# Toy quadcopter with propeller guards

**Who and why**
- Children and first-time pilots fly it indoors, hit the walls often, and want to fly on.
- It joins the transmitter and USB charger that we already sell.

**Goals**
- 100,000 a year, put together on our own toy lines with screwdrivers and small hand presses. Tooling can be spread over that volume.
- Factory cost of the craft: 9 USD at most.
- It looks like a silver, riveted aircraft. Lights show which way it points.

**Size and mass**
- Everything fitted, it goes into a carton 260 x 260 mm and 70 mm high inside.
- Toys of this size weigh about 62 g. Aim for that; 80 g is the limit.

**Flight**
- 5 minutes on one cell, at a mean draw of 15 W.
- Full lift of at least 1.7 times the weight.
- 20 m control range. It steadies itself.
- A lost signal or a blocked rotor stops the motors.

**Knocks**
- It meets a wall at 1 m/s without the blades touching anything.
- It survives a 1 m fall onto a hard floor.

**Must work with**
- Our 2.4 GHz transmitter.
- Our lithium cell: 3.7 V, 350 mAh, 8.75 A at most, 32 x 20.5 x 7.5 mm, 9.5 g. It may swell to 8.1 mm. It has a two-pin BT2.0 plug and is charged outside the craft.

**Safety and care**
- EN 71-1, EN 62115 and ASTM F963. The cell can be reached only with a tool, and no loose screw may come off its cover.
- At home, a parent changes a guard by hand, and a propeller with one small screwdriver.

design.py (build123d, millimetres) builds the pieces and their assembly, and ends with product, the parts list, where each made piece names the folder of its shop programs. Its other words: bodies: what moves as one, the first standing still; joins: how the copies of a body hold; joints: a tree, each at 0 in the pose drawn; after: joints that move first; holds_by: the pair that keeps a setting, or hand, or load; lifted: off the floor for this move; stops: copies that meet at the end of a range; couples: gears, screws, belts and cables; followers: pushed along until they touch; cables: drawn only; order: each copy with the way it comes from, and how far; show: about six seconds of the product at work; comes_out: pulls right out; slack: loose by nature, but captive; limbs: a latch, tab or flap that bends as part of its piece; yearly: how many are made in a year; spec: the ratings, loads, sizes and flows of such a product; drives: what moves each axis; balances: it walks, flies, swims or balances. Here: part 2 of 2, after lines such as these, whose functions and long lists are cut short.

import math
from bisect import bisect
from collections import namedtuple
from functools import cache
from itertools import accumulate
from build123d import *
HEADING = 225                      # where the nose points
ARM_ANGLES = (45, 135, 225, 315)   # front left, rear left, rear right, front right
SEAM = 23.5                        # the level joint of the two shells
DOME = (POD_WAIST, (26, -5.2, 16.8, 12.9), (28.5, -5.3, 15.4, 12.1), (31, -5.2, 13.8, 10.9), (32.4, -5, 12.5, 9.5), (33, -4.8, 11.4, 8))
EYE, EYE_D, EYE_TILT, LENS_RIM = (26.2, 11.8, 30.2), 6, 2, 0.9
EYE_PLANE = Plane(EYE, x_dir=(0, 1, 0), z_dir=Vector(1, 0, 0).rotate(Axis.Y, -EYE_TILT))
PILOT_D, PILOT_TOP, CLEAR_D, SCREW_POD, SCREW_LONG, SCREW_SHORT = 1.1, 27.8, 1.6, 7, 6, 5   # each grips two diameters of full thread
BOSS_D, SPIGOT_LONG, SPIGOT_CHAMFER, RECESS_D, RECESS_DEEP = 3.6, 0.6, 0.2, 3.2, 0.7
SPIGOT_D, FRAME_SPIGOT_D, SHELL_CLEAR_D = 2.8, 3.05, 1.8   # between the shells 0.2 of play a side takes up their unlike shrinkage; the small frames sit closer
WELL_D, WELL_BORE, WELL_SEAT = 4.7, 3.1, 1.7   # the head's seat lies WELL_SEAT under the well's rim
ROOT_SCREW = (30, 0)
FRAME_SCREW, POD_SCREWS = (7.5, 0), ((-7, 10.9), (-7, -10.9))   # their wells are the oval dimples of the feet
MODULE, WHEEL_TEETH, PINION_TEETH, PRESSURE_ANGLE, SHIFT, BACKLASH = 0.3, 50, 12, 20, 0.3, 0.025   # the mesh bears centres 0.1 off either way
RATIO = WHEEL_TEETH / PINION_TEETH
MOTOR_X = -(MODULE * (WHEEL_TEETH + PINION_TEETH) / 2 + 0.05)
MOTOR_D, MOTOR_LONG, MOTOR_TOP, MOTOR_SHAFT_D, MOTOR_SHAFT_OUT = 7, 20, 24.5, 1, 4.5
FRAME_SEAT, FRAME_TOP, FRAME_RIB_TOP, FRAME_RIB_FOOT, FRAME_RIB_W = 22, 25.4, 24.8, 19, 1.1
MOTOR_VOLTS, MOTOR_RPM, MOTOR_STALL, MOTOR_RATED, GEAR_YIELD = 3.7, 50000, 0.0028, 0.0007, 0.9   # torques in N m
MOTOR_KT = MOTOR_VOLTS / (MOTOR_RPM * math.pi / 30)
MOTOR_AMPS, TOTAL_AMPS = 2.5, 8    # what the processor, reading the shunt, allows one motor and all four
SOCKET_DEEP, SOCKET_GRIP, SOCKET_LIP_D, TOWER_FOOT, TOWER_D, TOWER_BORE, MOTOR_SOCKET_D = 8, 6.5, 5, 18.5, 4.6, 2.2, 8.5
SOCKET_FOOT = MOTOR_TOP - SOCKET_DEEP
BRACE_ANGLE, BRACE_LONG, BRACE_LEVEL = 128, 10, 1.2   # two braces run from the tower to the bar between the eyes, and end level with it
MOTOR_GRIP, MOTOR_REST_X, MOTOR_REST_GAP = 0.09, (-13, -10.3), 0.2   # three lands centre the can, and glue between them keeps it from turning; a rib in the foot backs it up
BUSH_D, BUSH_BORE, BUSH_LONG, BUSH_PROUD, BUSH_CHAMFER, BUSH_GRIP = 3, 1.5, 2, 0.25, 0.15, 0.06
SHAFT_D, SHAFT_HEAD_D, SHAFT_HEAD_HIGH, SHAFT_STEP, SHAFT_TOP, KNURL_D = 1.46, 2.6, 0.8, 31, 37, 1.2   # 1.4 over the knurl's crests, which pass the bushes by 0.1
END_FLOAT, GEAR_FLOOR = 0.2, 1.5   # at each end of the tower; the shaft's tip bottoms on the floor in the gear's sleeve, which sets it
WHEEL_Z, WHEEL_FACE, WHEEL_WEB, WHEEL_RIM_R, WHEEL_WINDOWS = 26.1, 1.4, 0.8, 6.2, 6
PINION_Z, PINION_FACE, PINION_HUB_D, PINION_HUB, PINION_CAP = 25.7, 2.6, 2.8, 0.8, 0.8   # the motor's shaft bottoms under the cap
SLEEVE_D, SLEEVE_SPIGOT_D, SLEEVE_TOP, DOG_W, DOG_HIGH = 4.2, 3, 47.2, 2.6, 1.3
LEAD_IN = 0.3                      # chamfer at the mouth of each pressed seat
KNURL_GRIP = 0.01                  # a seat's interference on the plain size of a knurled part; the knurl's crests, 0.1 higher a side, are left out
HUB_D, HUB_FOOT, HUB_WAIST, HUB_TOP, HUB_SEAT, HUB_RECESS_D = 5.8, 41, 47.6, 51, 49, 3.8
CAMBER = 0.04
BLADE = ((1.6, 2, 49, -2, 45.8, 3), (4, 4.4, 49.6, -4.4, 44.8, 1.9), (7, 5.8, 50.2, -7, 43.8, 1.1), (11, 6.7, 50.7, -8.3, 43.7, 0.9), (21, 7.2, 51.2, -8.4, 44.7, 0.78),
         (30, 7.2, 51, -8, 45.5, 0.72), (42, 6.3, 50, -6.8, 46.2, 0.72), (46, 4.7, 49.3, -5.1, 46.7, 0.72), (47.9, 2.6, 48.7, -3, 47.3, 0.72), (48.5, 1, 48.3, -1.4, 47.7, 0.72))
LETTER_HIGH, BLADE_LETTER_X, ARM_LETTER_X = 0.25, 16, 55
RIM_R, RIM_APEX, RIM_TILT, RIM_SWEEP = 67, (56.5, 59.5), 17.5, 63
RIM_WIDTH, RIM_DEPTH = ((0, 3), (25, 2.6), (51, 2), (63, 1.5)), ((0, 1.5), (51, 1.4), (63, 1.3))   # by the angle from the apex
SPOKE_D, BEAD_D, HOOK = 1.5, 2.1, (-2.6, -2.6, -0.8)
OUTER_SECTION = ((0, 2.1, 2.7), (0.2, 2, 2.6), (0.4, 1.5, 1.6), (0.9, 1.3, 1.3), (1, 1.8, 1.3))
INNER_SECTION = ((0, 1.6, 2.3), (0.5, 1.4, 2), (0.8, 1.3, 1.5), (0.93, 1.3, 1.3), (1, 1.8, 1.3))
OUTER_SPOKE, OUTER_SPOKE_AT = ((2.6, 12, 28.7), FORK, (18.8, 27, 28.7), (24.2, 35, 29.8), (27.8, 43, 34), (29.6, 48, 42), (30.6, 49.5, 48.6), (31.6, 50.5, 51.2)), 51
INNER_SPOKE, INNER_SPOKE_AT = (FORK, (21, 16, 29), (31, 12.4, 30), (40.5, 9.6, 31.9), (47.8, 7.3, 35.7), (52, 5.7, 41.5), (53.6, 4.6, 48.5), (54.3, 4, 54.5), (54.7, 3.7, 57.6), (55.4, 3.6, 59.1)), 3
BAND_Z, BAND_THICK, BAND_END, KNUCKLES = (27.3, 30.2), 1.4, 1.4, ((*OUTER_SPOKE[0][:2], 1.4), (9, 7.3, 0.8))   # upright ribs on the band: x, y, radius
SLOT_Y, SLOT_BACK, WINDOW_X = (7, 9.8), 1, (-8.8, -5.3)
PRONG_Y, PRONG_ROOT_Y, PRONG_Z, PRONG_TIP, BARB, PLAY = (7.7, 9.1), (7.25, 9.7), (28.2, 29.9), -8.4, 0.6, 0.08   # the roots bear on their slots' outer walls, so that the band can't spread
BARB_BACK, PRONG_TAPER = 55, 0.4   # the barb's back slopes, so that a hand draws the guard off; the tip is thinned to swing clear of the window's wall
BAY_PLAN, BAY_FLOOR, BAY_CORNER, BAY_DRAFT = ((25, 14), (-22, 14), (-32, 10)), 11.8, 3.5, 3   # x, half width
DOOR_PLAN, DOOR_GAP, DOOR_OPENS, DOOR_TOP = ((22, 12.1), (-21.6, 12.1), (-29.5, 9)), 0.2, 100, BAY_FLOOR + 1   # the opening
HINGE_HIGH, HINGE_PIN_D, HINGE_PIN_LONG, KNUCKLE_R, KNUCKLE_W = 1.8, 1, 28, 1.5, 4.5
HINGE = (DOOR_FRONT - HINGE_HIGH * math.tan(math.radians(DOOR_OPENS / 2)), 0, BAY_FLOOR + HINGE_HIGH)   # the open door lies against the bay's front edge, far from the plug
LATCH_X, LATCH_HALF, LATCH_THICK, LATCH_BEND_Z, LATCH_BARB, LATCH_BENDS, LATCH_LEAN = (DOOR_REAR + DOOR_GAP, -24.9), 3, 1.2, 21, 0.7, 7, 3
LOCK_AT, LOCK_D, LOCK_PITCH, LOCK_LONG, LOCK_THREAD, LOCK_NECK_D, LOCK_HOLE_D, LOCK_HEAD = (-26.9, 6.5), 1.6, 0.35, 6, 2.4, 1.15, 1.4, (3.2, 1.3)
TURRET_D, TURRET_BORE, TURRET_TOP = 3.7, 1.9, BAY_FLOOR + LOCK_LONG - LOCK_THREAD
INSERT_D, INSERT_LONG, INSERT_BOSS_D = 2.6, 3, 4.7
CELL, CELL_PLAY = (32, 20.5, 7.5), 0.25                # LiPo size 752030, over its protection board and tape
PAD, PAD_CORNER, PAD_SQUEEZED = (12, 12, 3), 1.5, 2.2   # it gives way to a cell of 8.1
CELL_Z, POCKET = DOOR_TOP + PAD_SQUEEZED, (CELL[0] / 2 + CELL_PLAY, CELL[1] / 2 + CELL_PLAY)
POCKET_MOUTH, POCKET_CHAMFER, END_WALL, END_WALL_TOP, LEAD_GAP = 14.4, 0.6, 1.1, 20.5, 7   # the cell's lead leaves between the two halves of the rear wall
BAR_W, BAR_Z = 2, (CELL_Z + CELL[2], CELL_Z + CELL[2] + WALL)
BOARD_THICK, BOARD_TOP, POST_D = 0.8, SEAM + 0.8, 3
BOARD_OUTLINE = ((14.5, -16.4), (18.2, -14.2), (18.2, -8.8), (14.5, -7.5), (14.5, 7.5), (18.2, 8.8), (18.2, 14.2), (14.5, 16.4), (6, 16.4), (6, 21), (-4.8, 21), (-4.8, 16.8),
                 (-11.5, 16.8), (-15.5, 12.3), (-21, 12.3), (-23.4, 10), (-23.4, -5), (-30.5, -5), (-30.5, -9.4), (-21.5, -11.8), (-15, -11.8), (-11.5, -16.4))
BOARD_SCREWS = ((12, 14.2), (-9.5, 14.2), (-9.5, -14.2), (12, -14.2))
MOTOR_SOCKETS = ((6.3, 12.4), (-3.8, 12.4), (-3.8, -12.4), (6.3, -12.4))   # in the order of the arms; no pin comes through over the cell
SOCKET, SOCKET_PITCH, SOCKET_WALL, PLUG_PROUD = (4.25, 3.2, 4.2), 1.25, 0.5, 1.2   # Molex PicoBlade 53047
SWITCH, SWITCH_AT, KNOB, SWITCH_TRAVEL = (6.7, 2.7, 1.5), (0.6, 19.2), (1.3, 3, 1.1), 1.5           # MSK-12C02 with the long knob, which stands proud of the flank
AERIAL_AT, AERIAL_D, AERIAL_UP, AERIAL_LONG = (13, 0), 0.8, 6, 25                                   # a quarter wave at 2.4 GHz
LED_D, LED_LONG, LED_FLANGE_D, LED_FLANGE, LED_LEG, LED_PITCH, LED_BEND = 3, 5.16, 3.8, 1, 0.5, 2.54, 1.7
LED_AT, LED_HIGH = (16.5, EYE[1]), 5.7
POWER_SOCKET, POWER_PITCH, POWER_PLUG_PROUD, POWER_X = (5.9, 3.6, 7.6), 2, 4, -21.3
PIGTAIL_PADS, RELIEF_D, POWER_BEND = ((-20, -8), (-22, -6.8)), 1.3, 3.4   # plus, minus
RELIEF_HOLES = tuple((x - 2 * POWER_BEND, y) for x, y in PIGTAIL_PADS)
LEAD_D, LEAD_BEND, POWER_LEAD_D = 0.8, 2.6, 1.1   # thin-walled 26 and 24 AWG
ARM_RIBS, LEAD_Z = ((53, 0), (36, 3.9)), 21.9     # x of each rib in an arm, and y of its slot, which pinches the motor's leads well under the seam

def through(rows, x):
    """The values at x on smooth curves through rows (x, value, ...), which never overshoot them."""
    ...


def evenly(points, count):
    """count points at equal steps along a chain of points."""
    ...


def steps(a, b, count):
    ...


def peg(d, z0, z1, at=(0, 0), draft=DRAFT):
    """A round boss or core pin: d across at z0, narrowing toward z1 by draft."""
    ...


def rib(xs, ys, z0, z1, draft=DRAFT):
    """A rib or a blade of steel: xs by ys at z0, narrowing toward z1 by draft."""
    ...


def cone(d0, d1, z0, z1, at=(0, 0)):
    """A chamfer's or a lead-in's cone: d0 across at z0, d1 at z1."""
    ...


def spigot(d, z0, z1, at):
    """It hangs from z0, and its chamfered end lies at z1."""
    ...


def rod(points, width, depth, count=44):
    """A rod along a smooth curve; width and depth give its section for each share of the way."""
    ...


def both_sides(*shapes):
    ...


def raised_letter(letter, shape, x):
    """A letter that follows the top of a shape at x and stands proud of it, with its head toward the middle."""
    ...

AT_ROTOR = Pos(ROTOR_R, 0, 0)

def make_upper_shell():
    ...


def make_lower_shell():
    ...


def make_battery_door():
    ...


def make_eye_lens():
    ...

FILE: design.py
# ======== Rotor drive
def make_motor_frame():
    """A socket for the motor and a tower for the bushes; three chamfered spigots locate and clock it in the lower shell.
    Two are eyes, which the pod's screws clamp between the shells; the third takes a screw of its own."""
    motor, (ear_x, ear_y), thick = (MOTOR_X, 0), POD_SCREWS[0], (-FRAME_RIB_W / 2, FRAME_RIB_W / 2)
    with BuildPart() as brace:   # deepest at the tower, which it holds upright against the rotor's whirl
        add([rib((0, BRACE_LONG), thick, FRAME_SEAT, FRAME_RIB_TOP), rib((0, BRACE_LONG), thick, FRAME_SEAT, FRAME_RIB_FOOT, 0.5)])
        with BuildSketch(Plane.XZ):
            root, level = TOWER_D / 2 - 0.3, BRACE_LONG - BRACE_LEVEL
            Polygon((root, FRAME_RIB_FOOT), (level, FRAME_SEAT), (BRACE_LONG, FRAME_SEAT), (BRACE_LONG, SEAM), (level, SEAM), (root, FRAME_RIB_TOP), align=None)
        extrude(amount=FRAME_RIB_W, both=True, mode=Mode.INTERSECT)
    with BuildPart() as frame:
        for d, at, foot in (MOTOR_SOCKET_D, motor, SOCKET_FOOT), (TOWER_D, (0, 0), TOWER_FOOT):
            add([peg(d + 0.1, FRAME_SEAT, z, at, 0.5) for z in (foot, FRAME_TOP)])
        add([peg(BOSS_D - 0.1, FRAME_SEAT, FRAME_TOP, FRAME_SCREW), spigot(FRAME_SPIGOT_D, FRAME_SEAT, FRAME_SEAT - SPIGOT_LONG, FRAME_SCREW)])
        add([spigot(FRAME_SPIGOT_D, FRAME_SEAT, FRAME_SEAT - RECESS_DEEP, at) for at in POD_SCREWS])
        add(rib((MOTOR_X, FRAME_SCREW[0]), thick, FRAME_SEAT, FRAME_RIB_TOP))
        add(rib((MOTOR_X, 0), thick, FRAME_SEAT, FRAME_RIB_FOOT, 0.5))
        with BuildSketch(Plane.XY.offset(FRAME_SEAT)):
            with Locations((ear_x, 0)):
                SlotCenterToCenter(2 * ear_y, FRAME_SPIGOT_D, rotation=90)
        extrude(amount=SEAM - FRAME_SEAT)
        add(both_sides(Rot(0, 0, BRACE_ANGLE) * brace.part))
        with Locations(Plane((MOTOR_X, 0, SOCKET_FOOT), z_dir=(0, 0, -1))):
            CounterSinkHole((MOTOR_D - MOTOR_GRIP) / 2, MOTOR_D / 2 + LEAD_IN, MOTOR_TOP - SOCKET_FOOT, 60)
        add(peg(MOTOR_D - MOTOR_GRIP + 0.01, MOTOR_TOP - SOCKET_GRIP, SOCKET_FOOT, motor, -0.6), mode=Mode.SUBTRACT)
        add([Pos(*motor) * Rot(0, 0, turn) * peg(MOTOR_D - 1.4, MOTOR_TOP, SOCKET_FOOT, (0.72, 0), -0.5) for turn in (0, 120, 240)], mode=Mode.SUBTRACT)
        with Locations(Plane.XY.offset(FRAME_TOP), Plane((0, 0, TOWER_FOOT), z_dir=(0, 0, -1))):
            CounterSinkHole((BUSH_D - BUSH_GRIP) / 2, BUSH_D / 2 + LEAD_IN / 2, BUSH_LONG - BUSH_PROUD, 60)
        add([peg(SOCKET_LIP_D, FRAME_TOP, MOTOR_TOP, motor, 0), peg(TOWER_BORE, FRAME_TOP, TOWER_FOOT, draft=0.5),
             peg(PILOT_D, FRAME_TOP, TOWER_FOOT, FRAME_SCREW, 0), *(peg(SHELL_CLEAR_D - 0.05, SEAM, TOWER_FOOT, at, 0) for at in POD_SCREWS)], mode=Mode.SUBTRACT)
    return frame.part


def gear_outline(teeth, shift, first):
    """Involute teeth; the middle of the first stands at the angle first."""
    alpha, pitch = math.radians(PRESSURE_ANGLE), MODULE * teeth / 2
    base, root, tip = pitch * math.cos(alpha), pitch - MODULE * (1.25 - shift), pitch + MODULE * (1 + shift)
    involute = lambda a: math.tan(a) - a
    half = lambda r: (MODULE * (math.pi / 2 + 2 * shift * math.tan(alpha)) - BACKLASH) / (2 * pitch) + involute(alpha) - involute(math.acos(min(base / r, 1)))
    polar = lambda r, a: Vector(r * math.cos(a), r * math.sin(a))
    radii, edges = steps(root, tip, 5), []
    for k in range(teeth):
        middle, following = (math.radians(first) + 2 * math.pi * i / teeth for i in (k, k + 1))
        up, down = [polar(r, middle - half(r)) for r in radii], [polar(r, middle + half(r)) for r in radii[::-1]]
        edges += [Edge.make_spline(up), Edge.make_three_point_arc(up[-1], polar(tip, middle), down[0]), Edge.make_spline(down),
                  Edge.make_three_point_arc(down[-1], polar(root, (middle + following) / 2), polar(root, following - half(root)))]
    return Face(Wire(edges))


GEAR_FOOT, MOTOR_TIP = FRAME_TOP + BUSH_PROUD + END_FLOAT, MOTOR_TOP + MOTOR_SHAFT_OUT


def make_main_gear():
    """A spoked wheel with a long sleeve, which rises out of the dome and drives the propeller by two dogs."""
    web_top, shoulder = WHEEL_Z + WHEEL_WEB, HUB_FOOT - 0.1
    with BuildPart() as gear:
        with BuildSketch(Plane.XY.offset(WHEEL_Z)):
            add(gear_outline(WHEEL_TEETH, -SHIFT, 180 / WHEEL_TEETH))
            with BuildSketch(mode=Mode.SUBTRACT):
                Circle(WHEEL_RIM_R - 0.4)
                Circle(SLEEVE_D / 2 + 0.7, mode=Mode.SUBTRACT)
                with PolarLocations(WHEEL_RIM_R, WHEEL_WINDOWS):
                    Rectangle(2 * WHEEL_RIM_R, 1.2, mode=Mode.SUBTRACT)
        extrude(amount=WHEEL_FACE)
        add(peg(2 * WHEEL_RIM_R, WHEEL_Z + WHEEL_FACE, web_top, draft=5), mode=Mode.SUBTRACT)
        add([peg(SLEEVE_D + 0.2, WHEEL_Z, shoulder, draft=0.5), peg(SLEEVE_D - 0.4, WHEEL_Z, GEAR_FOOT), peg(SLEEVE_SPIGOT_D + 0.06, shoulder, SLEEVE_TOP, draft=0.5)])
        with BuildSketch(Plane.XY.offset(shoulder)):
            Circle(SLEEVE_D / 2 - 0.1)
            Rectangle(SLEEVE_D, DOG_W, mode=Mode.INTERSECT)
        extrude(amount=HUB_FOOT + DOG_HIGH - shoulder)
        with Locations(Plane((0, 0, GEAR_FOOT), z_dir=(0, 0, -1))):
            CounterSinkHole(SHAFT_D / 2 + 0.02, SHAFT_D / 2 + LEAD_IN, SHAFT_STEP + LEAD_IN - GEAR_FOOT, 60)
        add([peg(KNURL_D - KNURL_GRIP, SHAFT_STEP, SHAFT_TOP, draft=0), cone(SHAFT_D + 0.04, KNURL_D - KNURL_GRIP, SHAFT_STEP + LEAD_IN, SHAFT_STEP + 2 * LEAD_IN),
             peg(PILOT_D + 0.04, SLEEVE_TOP, SHAFT_TOP + GEAR_FLOOR, draft=0.55)], mode=Mode.SUBTRACT)
    return gear.part


def make_pinion():
    with BuildPart() as pinion:
        with BuildSketch(Plane.XY.offset(PINION_Z)):
            add(gear_outline(PINION_TEETH, SHIFT, 0))
        extrude(amount=PINION_FACE)
        add([peg(PINION_HUB_D, PINION_Z, PINION_Z - PINION_HUB), peg(PINION_HUB_D - 0.2, PINION_Z + PINION_FACE, MOTOR_TIP + PINION_CAP)])
        with Locations(Plane((0, 0, PINION_Z - PINION_HUB), z_dir=(0, 0, -1))):
            CounterSinkHole((MOTOR_SHAFT_D - KNURL_GRIP) / 2, MOTOR_SHAFT_D / 2 + LEAD_IN / 2, MOTOR_TIP - PINION_Z + PINION_HUB, 60)
    return pinion.part


SHAFT_SEAT = TOWER_FOOT - BUSH_PROUD - END_FLOAT
SHAFT_PROFILE = ((0, SHAFT_SEAT - SHAFT_HEAD_HIGH), (SHAFT_HEAD_D / 2 - 0.2, SHAFT_SEAT - SHAFT_HEAD_HIGH), (SHAFT_HEAD_D / 2, SHAFT_SEAT - SHAFT_HEAD_HIGH + 0.2),
                 (SHAFT_HEAD_D / 2, SHAFT_SEAT), (SHAFT_D / 2, SHAFT_SEAT), (SHAFT_D / 2, SHAFT_STEP - LEAD_IN), (KNURL_D / 2, SHAFT_STEP),
                 (KNURL_D / 2, SHAFT_TOP - LEAD_IN), (KNURL_D / 2 - 0.15, SHAFT_TOP), (0, SHAFT_TOP))


def make_rotor_shaft():
    """Hardened and ground. Its head carries the lift into the lower bush; its knurled end passes the bushes, and its tip stops the gear as that is pressed on."""
    with BuildPart() as shaft:
        with BuildSketch(Plane.XZ):
            Polygon(*SHAFT_PROFILE, align=None)
        revolve(axis=Axis.Z)
    return shaft.part


# ======== Flight board and the pad under the cell
def make_flight_board():
    with BuildPart() as board:
        with BuildSketch() as outline:
            Polygon(*BOARD_OUTLINE, align=None)
            fillet(outline.vertices(), 1)
            with Locations(*BOARD_SCREWS):
                Circle(CLEAR_D / 2, mode=Mode.SUBTRACT)
            with Locations(*RELIEF_HOLES):
                Circle(RELIEF_D / 2, mode=Mode.SUBTRACT)
        extrude(amount=BOARD_THICK)
    return board.part


def make_foam_pad():
    with BuildPart() as pad:
        with BuildSketch():
            RectangleRounded(PAD[0], PAD[1], PAD_CORNER)
        extrude(amount=PAD[2])
    return pad.part


# ======== Propeller
def blade_station(r):
    """Points of the mean line at radius r, from the trailing to the leading edge, each with half the blade's height there."""
    lead_y, lead_z, trail_y, trail_z, thick = through(BLADE, r)
    wide, high = lead_y - trail_y, lead_z - trail_z
    shares = [(1 - math.cos(a)) / 2 for a in steps(0, math.pi, 11)]
    return [(Vector(r, trail_y + wide * s, trail_z + high * s + 4 * CAMBER * wide * s * (1 - s)),
             thick / 2 * math.hypot(1, high / wide) * math.sqrt(1 - (2 * s - 1) ** 6) * (0.85 + 0.2 * s)) for s in shares]


BLADE_RADII = [r for r, _ in evenly([(r, through(BLADE, r)[2]) for r in steps(BLADE[0][0], BLADE[-1][0], 200)], 26)]


@cache
def propeller():
    """Anticlockwise from above. The notch under the hub takes the sleeve's dogs, which carry the torque; one screw carries the lift,
    and is locked by the grip of the thread that it has formed."""
    sections = []
    for r in BLADE_RADII:
        mean = blade_station(r)
        back, face = ([at + Vector(0, 0, side * half) for at, half in mean] for side in (1, -1))
        loop = face[5:] + back[-2:0:-1] + face[:5]
        sections.append(Wire([Edge.make_spline(loop, periodic=True, parameters=list(range(len(loop) + 1)))]))
    blade = Solid.make_loft(sections)
    with BuildPart() as prop:
        with BuildSketch(Plane.XZ):
            Polygon((0, HUB_FOOT), (HUB_D / 2 - 0.12, HUB_FOOT), (HUB_D / 2, HUB_WAIST), (HUB_D / 2 - 0.1, HUB_TOP), (0, HUB_TOP), align=None)
        revolve(axis=Axis.Z)
        fillet(prop.edges().sort_by(Axis.Z)[-1], 0.4)
        add([blade, Rot(0, 0, 180) * blade])
        add(peg(SLEEVE_SPIGOT_D + 0.15, HUB_FOOT, SLEEVE_TOP, draft=0.5), mode=Mode.SUBTRACT)
        add(rib((-(DOG_W + 0.1) / 2, (DOG_W + 0.1) / 2), (-HUB_D, HUB_D), HUB_FOOT, HUB_FOOT + DOG_HIGH + 0.1, 0.5), mode=Mode.SUBTRACT)
        add(peg(HUB_RECESS_D, HUB_TOP, HUB_SEAT, draft=3), mode=Mode.SUBTRACT)
        with Locations((0, 0, HUB_TOP)):
            Hole(CLEAR_D / 2, HUB_TOP - HUB_FOOT)
    return prop.part


def lettered(prop, letter):
    """Both blades carry the letter, which keeps the propeller in balance."""
    mark = raised_letter(letter, prop, BLADE_LETTER_X)
    with BuildPart() as marked:
        add(prop)
        add([mark, Rot(0, 0, 180) * mark])
    return marked.part


def make_propeller_ccw():
    return lettered(propeller(), "B")


def make_propeller_cw():
    with BuildPart() as prop:
        add(propeller())
        mirror(about=Plane.XZ, mode=Mode.REPLACE)
    return lettered(prop.part, "A")


# ======== Guard
def rim_point(angle):
    drop = RIM_R * (1 - math.cos(math.radians(angle)))
    return Vector(RIM_APEX[0] - drop * math.cos(math.radians(RIM_TILT)), RIM_R * math.sin(math.radians(angle)), RIM_APEX[1] - drop * math.sin(math.radians(RIM_TILT)))


RIM = [rim_point(a) for a in steps(-RIM_SWEEP, RIM_SWEEP, 15)]
SPOKES = [*OUTER_SPOKE, rim_point(OUTER_SPOKE_AT)], [*INNER_SPOKE, rim_point(INNER_SPOKE_AT)]


def make_guard():
    """A band hugs the dome; two prongs pass under its bridges, and their barbs catch in its windows."""
    by_angle = lambda rows: lambda s: through(rows, abs(2 * s - 1) * RIM_SWEEP)[0]
    dome_x, dome_a, dome_b = through(DOME, BAND_Z[0])
    (inner, outer), (root_in, root_out), catch = PRONG_Y, PRONG_ROOT_Y, WINDOW_X[1]
    crest = catch - BARB / math.tan(math.radians(BARB_BACK))
    with BuildPart() as guard:
        with BuildSketch(Plane.XY.offset(BAND_Z[0])):
            with Locations((dome_x, 0)):
                Ellipse(dome_a + BAND_THICK, dome_b + BAND_THICK * 0.6)
            for x, y, radius in KNUCKLES:
                with Locations((x, y), (x, -y)):
                    Circle(radius)
            with Locations((dome_x, 0)):
                Ellipse(dome_a + PLAY, dome_b + PLAY, mode=Mode.SUBTRACT)
            with Locations((BAND_END, 0)):
                Rectangle(4 * dome_a, 4 * dome_a, align=(Align.MIN, Align.CENTER), mode=Mode.INTERSECT)
        extrude(amount=BAND_Z[1] - BAND_Z[0])
        with BuildSketch(Plane.XY.offset(PRONG_Z[0])):
            root = lambda y: dome_x + (dome_a + BAND_THICK / 2) * math.sqrt(1 - (y / (dome_b + BAND_THICK * 0.3)) ** 2)
            Polygon((catch, outer), (PRONG_TIP, outer - PRONG_TAPER), (PRONG_TIP, inner + 0.2), (crest - 0.4, inner - BARB), (crest, inner - BARB), (catch, inner),
                    (catch + 1.6, inner), (catch + 2.6, root_in), (root(root_in), root_in), (root(root_out), root_out), (SLOT_BACK + 1.2, root_out), (SLOT_BACK, outer), align=None)
            mirror(about=Plane.XZ)
        extrude(amount=PRONG_Z[1] - PRONG_Z[0])
        add(rod(RIM, by_angle(RIM_WIDTH), by_angle(RIM_DEPTH), count=30))
        for spoke, rows in zip(SPOKES, (OUTER_SECTION, INNER_SECTION)):
            add(both_sides(rod(spoke, lambda s: through(rows, s)[0], lambda s: through(rows, s)[1])))
        corner, bead = RIM[-1], RIM[-1] + Vector(HOOK)
        add(both_sides(Solid.make_sphere(SPOKE_D / 2 + 0.08, Plane(corner, z_dir=HOOK))))
        add(both_sides(Solid.make_cylinder(SPOKE_D / 2 - 0.1, Vector(HOOK).length, Plane(corner, z_dir=HOOK))))
        add(both_sides(Solid.make_sphere(BEAD_D / 2, Plane(bead, z_dir=HOOK))))
    return guard.part


# ======== Bought units
ON_FLOOR = (Align.CENTER, Align.CENTER, Align.MIN)


def make_screw(long):
    """Thread-forming pan head screw, 1.4 mm, with a cross recess."""
    with BuildPart() as screw:
        with BuildSketch(Plane.XZ):
            Polygon((0, -long), (0.15, -long), (0.7, 1.1 - long), (0.7, 0), (1.35, 0), (1.35, 0.67), (0.95, 1.16), (0, 1.16), align=None)
        revolve(axis=Axis.Z)
        with BuildSketch(Plane.XY.offset(1.16)):
            for turn in 0, 90:
                Rectangle(1.5, 0.35, rotation=turn)
        extrude(amount=-0.6, mode=Mode.SUBTRACT)
    return screw.part


def make_motor():
    with BuildPart() as motor:
        with Locations((0, 0, MOTOR_TOP - MOTOR_LONG)):
            Cylinder(MOTOR_D / 2, MOTOR_LONG, align=ON_FLOOR)
        chamfer(motor.edges().filter_by(GeomType.CIRCLE), LEAD_IN)
        with Locations((0, 0, MOTOR_TOP)):
            Hole(MOTOR_SHAFT_D / 2 + 0.02, MOTOR_LONG - 2)
    return motor.part


def make_motor_rotor():
    with BuildPart() as rotor:
        with Locations((0, 0, MOTOR_TOP - MOTOR_LONG + 2.05)):
            Cylinder(MOTOR_SHAFT_D / 2, MOTOR_LONG - 2.05 + MOTOR_SHAFT_OUT, align=ON_FLOOR)
        chamfer(rotor.edges().sort_by(Axis.Z)[-1], 0.1)
    return rotor.part


def make_bush():
    """Porous bronze, filled with oil for life."""
    with BuildPart() as bush:
        Cylinder(BUSH_D / 2, BUSH_LONG, align=(Align.CENTER, Align.CENTER, Align.MIN))
        chamfer(bush.edges().filter_by(GeomType.CIRCLE), BUSH_CHAMFER)
        Hole(BUSH_BORE / 2)
    return bush.part


def make_cell():
    with BuildPart() as cell:
        Box(*CELL, align=ON_FLOOR)
        fillet(cell.edges().filter_by(Axis.X), 1.5)
    return cell.part


def make_socket(size):
    """A two-pin socket with a keying slot; its mouth looks along z."""
    with BuildPart() as socket:
        Box(*size, align=ON_FLOOR)
        with Locations((0, 0, size[2] / 4)):
            Box(size[0] - 2 * SOCKET_WALL, size[1] - 2 * SOCKET_WALL, size[2], align=ON_FLOOR, mode=Mode.SUBTRACT)
        with Locations((0, size[1] / 2, size[2] / 2)):
            Box(1.1, 2 * SOCKET_WALL + 0.2, size[2], align=ON_FLOOR, mode=Mode.SUBTRACT)
    return socket.part


def make_plug(size, proud):
    """The keyed housing on the end of a lead, as it sits in that socket."""
    with BuildPart() as plug:
        with Locations((0, 0, size[2] / 4)):
            Box(size[0] - 2 * SOCKET_WALL + 0.02, size[1] - 2 * SOCKET_WALL + 0.02, size[2] * 3 / 4 + proud, align=ON_FLOOR)
        with Locations((0, size[1] / 2 - SOCKET_WALL, size[2] / 2 + 0.2)):
            Box(0.9, 2 * SOCKET_WALL, size[2] / 2, align=ON_FLOOR)
        with Locations((0, 0, size[2] + 0.1)):
            Box(size[0], size[1], proud - 0.1, align=ON_FLOOR)
    return plug.part


def make_switch():
    with BuildPart() as switch:
        Box(*SWITCH, align=ON_FLOOR)
        with Locations((0, SWITCH[1] / 2, (SWITCH[2] - KNOB[2]) / 2 - 0.03)):
            Box(KNOB[0] + SWITCH_TRAVEL, 3.1, KNOB[2] + 0.06, align=ON_FLOOR, mode=Mode.SUBTRACT)
    return switch.part


def make_switch_knob():
    with BuildPart() as knob:
        with Locations((0, SWITCH[1] / 2 - 1.5, (SWITCH[2] - KNOB[2]) / 2)):
            Box(KNOB[0], KNOB[1] + 1.5, KNOB[2], align=(Align.CENTER, Align.MIN, Align.MIN))
    return knob.part


def make_led():
    """It shines along x, and stands on its bent legs."""
    with BuildPart() as led:
        with Locations(Plane.YZ.offset(LED_BEND).shift_origin((LED_BEND, 0, LED_HIGH))):
            Cylinder(LED_FLANGE_D / 2, LED_FLANGE, align=ON_FLOOR)
            Cylinder(LED_D / 2, LED_LONG, align=ON_FLOOR)
        fillet(led.edges().sort_by(Axis.X)[-1], 1.4)
        for side in 1, -1:
            with BuildLine(Plane.XZ.offset(side * LED_PITCH / 2)):
                FilletPolyline((0, 0), (0, LED_HIGH), (LED_BEND, LED_HIGH), radius=2 * LED_LEG)
            with BuildSketch(Plane((0, -side * LED_PITCH / 2, 0))):
                Rectangle(LED_LEG, LED_LEG)
            sweep()
    return led.part


def make_door_screw():
    """Captive pan head screw with a cross recess: its thread is turned through the door's hole once, and only the neck stays in it."""
    (head_d, head_high), thread = LOCK_HEAD, LOCK_THREAD - LOCK_LONG
    with BuildPart() as screw:
        with BuildSketch(Plane.XZ):
            Polygon((0, -LOCK_LONG), (LOCK_D / 2 - 0.2, -LOCK_LONG), (LOCK_D / 2, 0.2 - LOCK_LONG), (LOCK_D / 2, thread), (LOCK_NECK_D / 2, thread), (LOCK_NECK_D / 2, 0),
                    (head_d / 2, 0), (head_d / 2, 0.6), (1, head_high), (0, head_high), align=None)
        revolve(axis=Axis.Z)
        with BuildSketch(Plane.XY.offset(head_high)):
            for turn in 0, 90:
                Rectangle(1.7, 0.4, rotation=turn)
        extrude(amount=-0.7, mode=Mode.SUBTRACT)
    return screw.part


def make_insert():
    with BuildPart() as insert:
        Cylinder(INSERT_D / 2, INSERT_LONG, align=(Align.CENTER, Align.CENTER, Align.MAX))
        Hole(LOCK_D / 2)
    return insert.part


def make_aerial():
    with BuildPart() as aerial:
        with BuildLine(Plane.XZ):
            FilletPolyline((0, 0), (0, AERIAL_UP), (-AERIAL_LONG, AERIAL_UP), radius=3 * AERIAL_D)
        with BuildSketch():
            Circle(AERIAL_D / 2)
        sweep()
    return aerial.part


def make_hinge_pin():
    with BuildPart() as pin:
        Cylinder(HINGE_PIN_D / 2, HINGE_PIN_LONG, align=ON_FLOOR)
        chamfer(pin.edges().filter_by(GeomType.CIRCLE), 0.1)
    return pin.part


# ======== Where everything sits
CRAFT = Rot(0, 0, HEADING)
ARMS = [CRAFT * Rot(0, 0, angle) for angle in ARM_ANGLES]
ROTORS = [arm * AT_ROTOR for arm in ARMS]
ACROSS = Rot(0, 0, 90)   # the blades stand across their arms
MOTORS = [rotor * Pos(MOTOR_X, 0) for rotor in ROTORS]
FROM_BELOW = Rot(180, 0, 0)
EYES = [CRAFT * Pos(0, (side - 1) * EYE[1]) * EYE_PLANE.location for side in (1, -1)]
LEDS = [CRAFT * Pos(LED_AT[0], side * LED_AT[1], BOARD_TOP) for side in (1, -1)]
SOCKETS = [CRAFT * Pos(*at, BOARD_TOP) for at in MOTOR_SOCKETS]
POWER_END, POWER_Z = (POWER_SOCKET[2] + POWER_PLUG_PROUD) / 2, DOOR_TOP + POWER_SOCKET[1] / 2
POWER = CRAFT * Pos(POWER_X, POWER_END, POWER_Z) * Rot(90, 0, 0)
LOCK = CRAFT * Pos(*LOCK_AT)
SWITCH_PLACE = CRAFT * Pos(*SWITCH_AT, BOARD_TOP)

if __name__ == "__main__":
    frame, gear, pinion, shaft, bush, guard, lens = make_motor_frame(), make_main_gear(), make_pinion(), make_rotor_shaft(), make_bush(), make_guard(), make_eye_lens()
    motor, motor_rotor, socket, plug, led = make_motor(), make_motor_rotor(), make_socket(SOCKET), make_plug(SOCKET, PLUG_PROUD), make_led()
    pod_screw, long_screw, short_screw, cw, ccw = make_screw(SCREW_POD), make_screw(SCREW_LONG), make_screw(SCREW_SHORT), make_propeller_cw(), make_propeller_ccw()
    assembly = Compound(children=[
        CRAFT * make_lower_shell(),  # Lower shell-1
        CRAFT * make_upper_shell(),  # Upper shell-1
        *[at * guard for at in ROTORS],  # Guard
        *[at * ACROSS * cw for at in ROTORS[::2]],  # Propeller CW
        *[at * ACROSS * ccw for at in ROTORS[1::2]],  # Propeller CCW
        *[at * Pos(0, 0, HUB_SEAT) * long_screw for at in ROTORS],  # Propeller screw
        *[at * frame for at in ROTORS],  # Motor frame
        *[at * Pos(0, 0, z) * bush for at in ROTORS for z in (TOWER_FOOT - BUSH_PROUD, FRAME_TOP + BUSH_PROUD - BUSH_LONG)],  # Bush
        *[at * shaft for at in ROTORS],  # Rotor shaft
        *[at * gear for at in ROTORS],  # Main gear
        *[at * pinion for at in MOTORS],  # Pinion
        *[at * motor for at in MOTORS[::2]],  # Motor CCW
        *[at * motor_rotor for at in MOTORS[::2]],  # Motor rotor CCW
        *[at * motor for at in MOTORS[1::2]],  # Motor CW
        *[at * motor_rotor for at in MOTORS[1::2]],  # Motor rotor CW
        *[at * Pos(*FRAME_SCREW, FRAME_SEAT - WELL_SEAT) * FROM_BELOW * short_screw for at in ROTORS],  # Frame screw
        *[at * Pos(*xy, FRAME_SEAT - WELL_SEAT) * FROM_BELOW * pod_screw for at in ROTORS for xy in POD_SCREWS],  # Pod screw
        *[at * Pos(*ROOT_SCREW, SEAM - WELL_SEAT) * FROM_BELOW * short_screw for at in ARMS],  # Shell screw
        *[at * lens for at in EYES],  # Eye lens
        *[at * led for at in LEDS],  # LED
        CRAFT * Pos(0, 0, SEAM) * make_flight_board(),  # Flight board-1
        *[CRAFT * Pos(*xy, BOARD_TOP) * short_screw for xy in BOARD_SCREWS],  # Board screw
        *[at * socket for at in SOCKETS],  # Lead socket
        *[at * plug for at in SOCKETS],  # Lead plug
        POWER * make_socket(POWER_SOCKET),  # Battery socket-1
        POWER * make_plug(POWER_SOCKET, POWER_PLUG_PROUD),  # Battery plug-1
        SWITCH_PLACE * make_switch(),  # Power switch-1
        SWITCH_PLACE * Pos(SWITCH_TRAVEL / 2, 0) * make_switch_knob(),  # Switch knob-1
        CRAFT * Pos(*AERIAL_AT, BOARD_TOP) * make_aerial(),  # Aerial-1
        CRAFT * Pos(0, 0, CELL_Z) * make_cell(),  # Cell-1
        CRAFT * make_battery_door(),  # Battery door-1
        CRAFT * Pos(0, 0, DOOR_TOP) * make_foam_pad(),  # Foam pad-1
        CRAFT * Pos(HINGE[0], HINGE_PIN_LONG / 2, HINGE[2]) * Rot(90, 0, 0) * make_hinge_pin(),  # Hinge pin-1
        LOCK * Pos(0, 0, TURRET_TOP) * FROM_BELOW * make_insert(),  # Door insert-1
        LOCK * Pos(0, 0, BAY_FLOOR) * FROM_BELOW * make_door_screw(),  # Door screw-1
    ])


# ======== The product
def point(place, *xyz):
    return [round(v, 3) for v in (place * Pos(*xyz)).position]


def way(place, *xyz):
    return [round(v, 4) for v in ((place * Pos(*xyz)).position - place.position).normalized()]


def lead(d, colour, *spots):
    """A lead through (place, point, direction)."""
    return {"d": d, "finish": f"{colour} plastic", "through": [["airframe", point(place, *at), way(place, *toward)] for place, at, toward in spots]}


def into_plug(socket, side, toward):
    """The last bend of a lead, which comes from toward and drops into its plug."""
    top = (socket * Pos(side * SOCKET_PITCH / 2, 0, SOCKET[2] + PLUG_PROUD)).position
    back = Vector(toward[0] - top.X, toward[1] - top.Y).normalized() * LEAD_BEND
    return (Location(), tuple(top + back + Vector(0, 0, LEAD_BEND)), tuple(-back)), (Location(), tuple(top), (0, 0, -1))


def motor_lead(k, side):
    """Out of the motor's foot, up the pod, through the slots of the arm's ribs and past its screw to the board."""
    arm, motor, foot, hand = ARMS[k], MOTORS[k], MOTOR_TOP - MOTOR_LONG, (1, -1)[k % 2]
    pin, off, lane = side if k > 1 else -side, side * LEAD_D / 2, hand * ARM_RIBS[-1][1]
    colour = (("white", "black"), ("red", "blue"))[k % 2][pin < 0]
    return lead(LEAD_D, colour, (motor, (0.6, side * 1.5, foot), (0, 0, -1)), (motor, (0.6 - LEAD_BEND, side * 1.5, foot - LEAD_BEND), (-1, 0, 0)),
                (motor, (0.6 - 2 * LEAD_BEND, side * 1.5, foot), (0, 0, 1)), (motor, (-7.2, side * 1.2, LEAD_Z - 4.2), (-0.35, 0, 1)), (motor, (-12.5, off, LEAD_Z), (-1, 0, 0)),
                *((arm, (x, hand * y + off, LEAD_Z), (-1, 0, 0)) for x, y in ARM_RIBS), (arm, (ROOT_SCREW[0], lane + off, LEAD_Z + 0.7), (-1, 0, 0.3)),
                (arm, (22.5, lane + off, SEAM + 4), (-1, 0, 0.8)), *into_plug(SOCKETS[k], pin, point(arm, 22.5, lane + off, 0)))


def power_lead(side, body, spots, end):
    """From a body through spots, and in a half turn down into one end of the BT2.0 pair."""
    pin, (x, _, z) = POWER_X + side * POWER_PITCH / 2, spots[-1][0]
    across = (pin - x, 0, POWER_Z - z)
    turn = [((x, end * POWER_END, z), (0, end, 0)), (((pin + x) / 2, end * (POWER_END + math.hypot(*across) / 2), (z + POWER_Z) / 2), across), ((pin, end * POWER_END, POWER_Z), (0, -end, 0))]
    wire = lead(POWER_LEAD_D, "red" if side > 0 else "black", *((CRAFT, *spot) for spot in spots + turn))
    for spot, on in zip(wire["through"], [body] * len(spots) + ["connector"] * len(turn)):
        spot[0] = on
    return wire


def cell_lead(side):
    """The cell's own lead, 25 mm long, lies folded over its plug."""
    back, z, wider = -CELL[0] / 2, BAR_Z[0] - 1, 0.6 - side * 0.6
    y, bend = LEAD_GAP - 2.2 + wider, POWER_BEND + wider
    return power_lead(side, "cell", [((back, y, z), (-1, 0, 0)), ((back - bend, y - bend, z), (0, -1, 0))], -1)


def pigtail(side):
    """Up out of its pad, down through its relief hole, and from there 28 mm free: the socket comes a finger's breadth out of the bay."""
    (x, y), z = RELIEF_HOLES[side < 0], BAR_Z[0] - 1.2
    return power_lead(side, "airframe", [((x + 2 * POWER_BEND, y, BOARD_TOP), (0, 0, 1)), ((x + POWER_BEND, y, BOARD_TOP + POWER_BEND), (-1, 0, 0)), ((x, y, BOARD_TOP), (0, 0, -1)),
                                         ((x, y, SEAM), (0, 0, -1)), ((x + 2.9, y + 2.2, SEAM - 3.6), (1, 0.75, 0)), ((POWER_X - 1.2 + side * 0.6, 1.5, z), (0, 1, 0))], 1)


def names(piece, count):
    return [f"{piece}-{k + 1}" for k in range(count)]


def put(copies, toward, travel):
    return {"put": copies, "from": toward, "travel": travel}


UP, DOWN = [0, 0, 1], [0, 0, -1]
CORNERS = ("front left", "rear left", "rear right", "front right")
PROPELLERS, CANS, ARMATURES = ([f"{piece} {hands[k % 2]}-{k // 2 + 1}" for k in range(4)] for piece, hands in
                               (("Propeller", ("CW", "CCW")), ("Motor", ("CCW", "CW")), ("Motor rotor", ("CCW", "CW"))))
FRAMES, SHAFTS, GEARS, PINIONS, GUARDS, HUB_SCREWS = (names(piece, 4) for piece in ("Motor frame", "Rotor shaft", "Main gear", "Pinion", "Guard", "Propeller screw"))
BUSHES, LEAD_SOCKETS, LEAD_PLUGS = names("Bush", 8), names("Lead socket", 4), names("Lead plug", 4)
SPINS = (DOWN, UP, DOWN, UP)   # a positive turn lifts
ALL_ROTORS = lambda turns: {f"{corner} rotor": 360 * turns for corner in CORNERS}
SILVER, SCREW_FINISH = "#b4b1b0 silver metallic paint", "zinc steel"
MOTOR_NAME = f"coreless DC motor 720, {MOTOR_D} x {MOTOR_LONG} mm, knurled shaft, {MOTOR_VOLTS} V 6 W, {MOTOR_RPM} rpm, {{}}"
LOCK_TURN = round(360 * (TURRET_TOP - DOOR_TOP) / LOCK_PITCH)
SWITCH_NAME = f"slide switch MSK-12C02, knob {KNOB[1]} mm, 12 V 50 mA"

product = {
    "name": "Toy quadcopter with propeller guards",
    "yearly": 100000,
    "pieces": {
        "Lower shell": {"folder": "lower_shell", "material": "ABS", "finish": SILVER},
        "Upper shell": {"folder": "upper_shell", "material": "ABS", "finish": SILVER},
        "Battery door": {"folder": "battery_door", "material": "ABS", "finish": SILVER},
        "Guard": {"folder": "guard", "material": "PA6", "finish": "#2e2f31 plastic"},
        "Propeller CW": {"folder": "propeller_cw", "material": "PP", "finish": "#2e2f31 plastic"},
        "Propeller CCW": {"folder": "propeller_ccw", "material": "PP", "finish": "#2e2f31 plastic"},
        "Motor frame": {"folder": "motor_frame", "material": "PA6", "finish": "black plastic"},
        "Main gear": {"folder": "main_gear", "material": "acetal (POM)", "finish": "black plastic"},
        "Pinion": {"folder": "pinion", "material": "PA6", "finish": "white plastic"},
        "Rotor shaft": {"folder": "rotor_shaft", "material": "stainless steel 420", "finish": "stainless steel"},
        "Eye lens": {"folder": "eye_lens", "material": "PC", "finish": "#f01830 plastic"},
        "Flight board": {"folder": "flight_board", "material": "FR4", "finish": "green plastic"},
        "Foam pad": {"folder": "foam_pad", "material": "foam", "finish": "black rubber"},
        **{f"Motor {hand}": {"bought": MOTOR_NAME.format(hand), "material": "steel", "finish": "nickel", "grams": 3.17} for hand in ("CW", "CCW")},
        **{f"Motor rotor {hand}": {"bought": MOTOR_NAME.format(hand), "material": "steel", "finish": "steel", "grams": 0.13} for hand in ("CW", "CCW")},
        "Bush": {"bought": f"oil-filled sintered bronze bush {BUSH_BORE} x {BUSH_D} x {BUSH_LONG}", "material": "sintered bronze", "finish": "bronze", "grams": 0.07},
        "Cell": {"bought": "LiPo pouch cell 752030, 3.7 V 350 mAh 25C, with protection circuit and thermistor", "finish": "aluminium", "grams": 9.5},
        "LED": {"bought": "red lamp LED, 3 mm, 2 V 20 mA, legs bent at 90 degrees", "material": "PC", "finish": "red plastic", "grams": 0.08},
        "Lead socket": {"bought": "header Molex PicoBlade 53047-0210, 2 pins", "material": "PA6", "finish": "white plastic", "grams": 0.06},
        "Lead plug": {"bought": "plug Molex PicoBlade 51021-0200, 2 pins, 2.5 A on 26 AWG", "material": "PA6", "finish": "white plastic", "grams": 0.04},
        "Battery socket": {"bought": "cable socket BT2.0, 2 pins of 1 mm, 9 A", "material": "PA6", "finish": "white plastic", "grams": 0.2},
        "Battery plug": {"bought": "plug BT2.0, 2 pins, 9 A", "material": "PA6", "finish": "white plastic", "grams": 0.12},
        "Power switch": {"bought": SWITCH_NAME, "material": "steel", "finish": "black plastic", "grams": 0.08},

        "Switch knob": {"bought": SWITCH_NAME, "material": "PA6", "finish": "black plastic", "grams": 0.01},
        "Aerial": {"bought": "wire aerial 2.4 GHz, 30 mm", "material": "copper", "finish": "white plastic", "grams": 0.05},
        "Hinge pin": {"bought": f"knurled hinge pin {HINGE_PIN_D} x {HINGE_PIN_LONG}", "material": "steel", "finish": "nickel", "grams": 0.16},
        "Propeller screw": {"bought": f"TAPPING 1.4x{SCREW_LONG}", "finish": SCREW_FINISH},
        "Pod screw": {"bought": f"TAPPING 1.4x{SCREW_POD}", "finish": SCREW_FINISH},
        "Door insert": {"bought": f"INSERT M{LOCK_D}x{INSERT_LONG}", "finish": "brass"},
        "Door screw": {"bought": f"captive pan head screw M{LOCK_D} x {LOCK_LONG} with a necked shank", "material": "steel", "finish": SCREW_FINISH, "grams": 0.12,
                       "threads": [{"male": True, "d": LOCK_D, "pitch": LOCK_PITCH, "from": [0, 0, LOCK_THREAD - LOCK_LONG], "to": [0, 0, -LOCK_LONG]}]},
        **{name: {"bought": f"TAPPING 1.4x{SCREW_SHORT}", "finish": SCREW_FINISH} for name in ("Frame screw", "Shell screw", "Board screw")},
    },
    "bodies": {
        "airframe": ["Lower shell-1"],
        **{f"{corner} rotor": [PROPELLERS[k], HUB_SCREWS[k], GEARS[k], SHAFTS[k]] for k, corner in enumerate(CORNERS)},
        **{f"{corner} motor": [ARMATURES[k], PINIONS[k]] for k, corner in enumerate(CORNERS)},
        "door": ["Battery door-1", "Foam pad-1"],
        "knob": ["Switch knob-1"],
        "cell": ["Cell-1"],
        "connector": ["Battery socket-1", "Battery plug-1"],
        "lock": ["Door screw-1"],
    },
    "joins": [
        *([bush, FRAMES[k // 2], "press"] for k, bush in enumerate(BUSHES)),
        *([a, b, "press"] for a, b in [*zip(CANS, FRAMES), *zip(GEARS, SHAFTS), *zip(PINIONS, ARMATURES), ("Hinge pin-1", "Lower shell-1"), ("Door insert-1", "Lower shell-1")]),
        *([can, frame, "glue"] for can, frame in zip(CANS, FRAMES)),
        # The plugs hold by the friction of their contacts, and are drawn off by hand
        *([plug, socket, "press"] for plug, socket in [*zip(LEAD_PLUGS, LEAD_SOCKETS), ("Battery plug-1", "Battery socket-1")]),
        *([guard, "Upper shell-1", "snap"] for guard in GUARDS),
        *([lens, "Upper shell-1", "glue"] for lens in names("Eye lens", 2)),
        *([part, "Flight board-1", "solder"] for part in (*LEAD_SOCKETS, *names("LED", 2), "Power switch-1", "Aerial-1")),
        ["Foam pad-1", "Battery door-1", "glue"],
    ],
    "joints": [
        *({"name": f"{corner} {part}", "type": "hinge", "on": "airframe", "moves": f"{corner} {part}", "at": point(places[k], 0, 0, SEAM), "axis": SPINS[k]}
          for k, corner in enumerate(CORNERS) for part, places in (("rotor", ROTORS), ("motor", MOTORS))),
        {"name": "door", "type": "hinge", "on": "airframe", "moves": "door", "at": point(CRAFT, *HINGE), "axis": way(CRAFT, 0, -1, 0), "range": [0, DOOR_OPENS],
         "after": {"lock": LOCK_TURN, "latch": LATCH_BENDS}, "holds_by": ["Battery door-1", "Lower shell-1"], "lifted": True},
        {"name": "lock", "type": "screw", "on": "door", "moves": "lock", "at": point(LOCK, 0, 0, BAY_FLOOR), "axis": DOWN, "pitch": LOCK_PITCH, "range": [0, LOCK_TURN], "lifted": True},
        {"name": "connector", "type": "ball", "on": "airframe", "moves": "connector", "at": point(POWER, 0, 0, 0), "axis": way(POWER, 0, 0, 1), "slack": True},
        {"name": "cell", "type": "slide", "on": "airframe", "moves": "cell", "at": point(CRAFT, 0, 0, CELL_Z), "axis": DOWN, "range": [0, BAR_Z[0] - BAY_FLOOR + 1],
         "comes_out": True, "lifted": True},
        {"name": "switch", "type": "slide", "on": "airframe", "moves": "knob", "at": point(SWITCH_PLACE, 0, 0, SWITCH[2] / 2), "axis": way(CRAFT, 1, 0, 0),
         "range": [-SWITCH_TRAVEL, 0], "holds_by": ["Power switch-1", "Switch knob-1"]},
    ],
    "limbs": [{"name": "latch", "of": "Battery door-1", "box": [[LATCH_X[0] - 1, -LATCH_HALF - 0.2, BAY_FLOOR - 1], [LATCH_X[0] + 1.9, LATCH_HALF + 0.2, LATCH_BEND_Z]],
               "at": point(CRAFT, LATCH_X[0] + 1, 0, LATCH_BEND_Z), "axis": way(CRAFT, 0, -1, 0), "range": [0, LATCH_BENDS]}],
    "stops": [{"joint": "door", "at": at, "between": ["Battery door-1", "Lower shell-1"]} for at in (0, DOOR_OPENS)]
             + [{"joint": "cell", "at": 0, "between": ["Cell-1", "Lower shell-1"]}]
             + [{"joint": "switch", "at": at, "between": ["Switch knob-1", "Power switch-1"]} for at in (-SWITCH_TRAVEL, 0)],
    # The cell lies on the door's pad, and drops into the hand as the door opens; the BT2.0 pair follows on its leads, and is parted outside.
    "followers": [{"joint": "cell", "between": ["Cell-1", "Foam pad-1", "Battery door-1"], "toward": 1}],
    "couples": [{"follows": f"{corner} motor", "drive": f"{corner} rotor", "ratio": -RATIO, "between": [PINIONS[k], GEARS[k]]} for k, corner in enumerate(CORNERS)],
    # Each motor gives 0.7 mN m at 37,500 rpm and 2.8 at stall (0.93 ohm, 4 A); the gears pass on 90 %. A propeller hovers at 5,400 rpm and 1.9 mN m.
    # Full throttle, for bursts, holds it at 7,500 rpm and 3.6 mN m, where it lifts 0.34 N: the four lift 1.9 times the weight. The peak is what the current limit leaves of the stall.
    "drives": [{"joint": f"{corner} rotor", "by": [CANS[k], ARMATURES[k]], "rated": round(MOTOR_RATED * RATIO * GEAR_YIELD, 4), "peak": round(MOTOR_AMPS * MOTOR_KT * RATIO * GEAR_YIELD, 4),
                "speed": 54000, "brake": False} for k, corner in enumerate(CORNERS)],
    "balances": True,
    # Rails. BAT: the cell, 3.7 V, 8.75 A at most; 3.3 A in hover and 6 A at full throttle, by its lead, the BT2.0 pair (9 A) and the pigtail to J1.
    #   VSW: BAT behind the main transistor Q5 and the shunt R12. The slide switch SW1 turns Q5 on; off, it cuts motors and lights.
    #   +3V0: regulator U4 behind Q7, which SW1 turns on too, 3 V, 40 mA, for processor U1, gyro and accelerometer U2, receiver U3 with the aerial on J6, and the shunt's amplifier U5.
    # Motors: 1.5 A each at full throttle, from VSW through J2 to J5 (2.5 A) and two leads in each arm, back through Q1 to Q4 (5 A), with diodes D1 to D4.
    #   Every 5 ms U1 pulses each motor alone and reads its current at U5. It narrows the pulses to hold one motor to 2.5 A and all four to 8 A,
    #   and stops all four when one has stood at its limit for 0.3 s (a blocked rotor: 3 J).
    # Lights: D5 and D6 on the board, 10 mA each, from VSW back through Q6. There is no brake, encoder or stop button.
    "cables": [*(motor_lead(k, side) for k in range(4) for side in (1, -1)), *(wire(side) for wire in (cell_lead, pigtail) for side in (1, -1))],
    "order": [
        *({"group": f"{corner} motor", "steps": [{"put": [CANS[k], ARMATURES[k]]}, put([PINIONS[k]], UP, 6)]} for k, corner in enumerate(CORNERS)),
        *({"group": f"{corner} drive", "steps": [{"put": [FRAMES[k]]}, put([BUSHES[2 * k]], DOWN, 6), put([BUSHES[2 * k + 1]], UP, 4), put([SHAFTS[k]], DOWN, 28),
                                                put([GEARS[k]], UP, 16), put([f"@{corner} motor"], DOWN, 16)]} for k, corner in enumerate(CORNERS)),
        {"group": "board", "steps": [{"put": ["Flight board-1"]}, put(["Power switch-1", "Switch knob-1"], UP, 5), put(LEAD_SOCKETS, UP, 6), put(["Aerial-1"], UP, 6),
                                     put(names("LED", 2), UP, 6)]},
        {"group": "top", "steps": [{"put": ["Upper shell-1"]}, put(names("Eye lens", 2), way(EYES[0], 0, 0, 1), 22)]},
        {"group": "connector", "steps": [{"put": ["Battery socket-1"]}, put(["Battery plug-1"], way(POWER, 0, 0, 1), 8)]},
        {"group": "door", "steps": [{"put": ["Battery door-1"]}, put(["Foam pad-1"], UP, 8)]},
        {"put": ["Lower shell-1"]}, put(["Door insert-1"], DOWN, 8),
        # Each plug is crimped to its leads beforehand, and the leads are pressed into the ribs' slots. The top traps the drives before the craft is turned over for its screws.
        *(put([f"@{corner} drive"], UP, 45) for corner in CORNERS), put(["@board"], UP, 30), put(names("Board screw", 4), UP, 30), put(LEAD_PLUGS, UP, 25),
        put(["@top"], UP, 30), put(names("Pod screw", 8), DOWN, 29), put(names("Frame screw", 4), DOWN, 26), put(names("Shell screw", 4), DOWN, 27),
        # The pigtail came in soldered to the board; its socket hangs out of the bay until the cell is plugged in.
        put(["Cell-1"], DOWN, 24), put(["@connector"], DOWN, 20),
        {"put": ["@door"], "path": [[0.55 * v for v in way(CRAFT, 1, 0, 0)], [0, 0, -23]]}, put(["Hinge pin-1"], way(CRAFT, 0, 1, 0), 110), put(["Door screw-1"], DOWN, 8),
        *(put([guard], way(rotor, 1, 0, 0), 24) for guard, rotor in zip(GUARDS, ROTORS)),
        put(PROPELLERS, UP, 22), put(HUB_SCREWS, UP, 18),
    ],
    "show": [{"move": {"switch": -SWITCH_TRAVEL}, "seconds": 0.3}, {"move": {"switch": 0}, "seconds": 0.3}, {"light": True, "seconds": 0.4},
             {"move": ALL_ROTORS(2), "seconds": 1.5}, {"move": ALL_ROTORS(14), "seconds": 3.5, "steady": True}],
    "spec": {"grams": 62, "volts": 3.7, "watts": 15, "run_hours": 0.083},
}
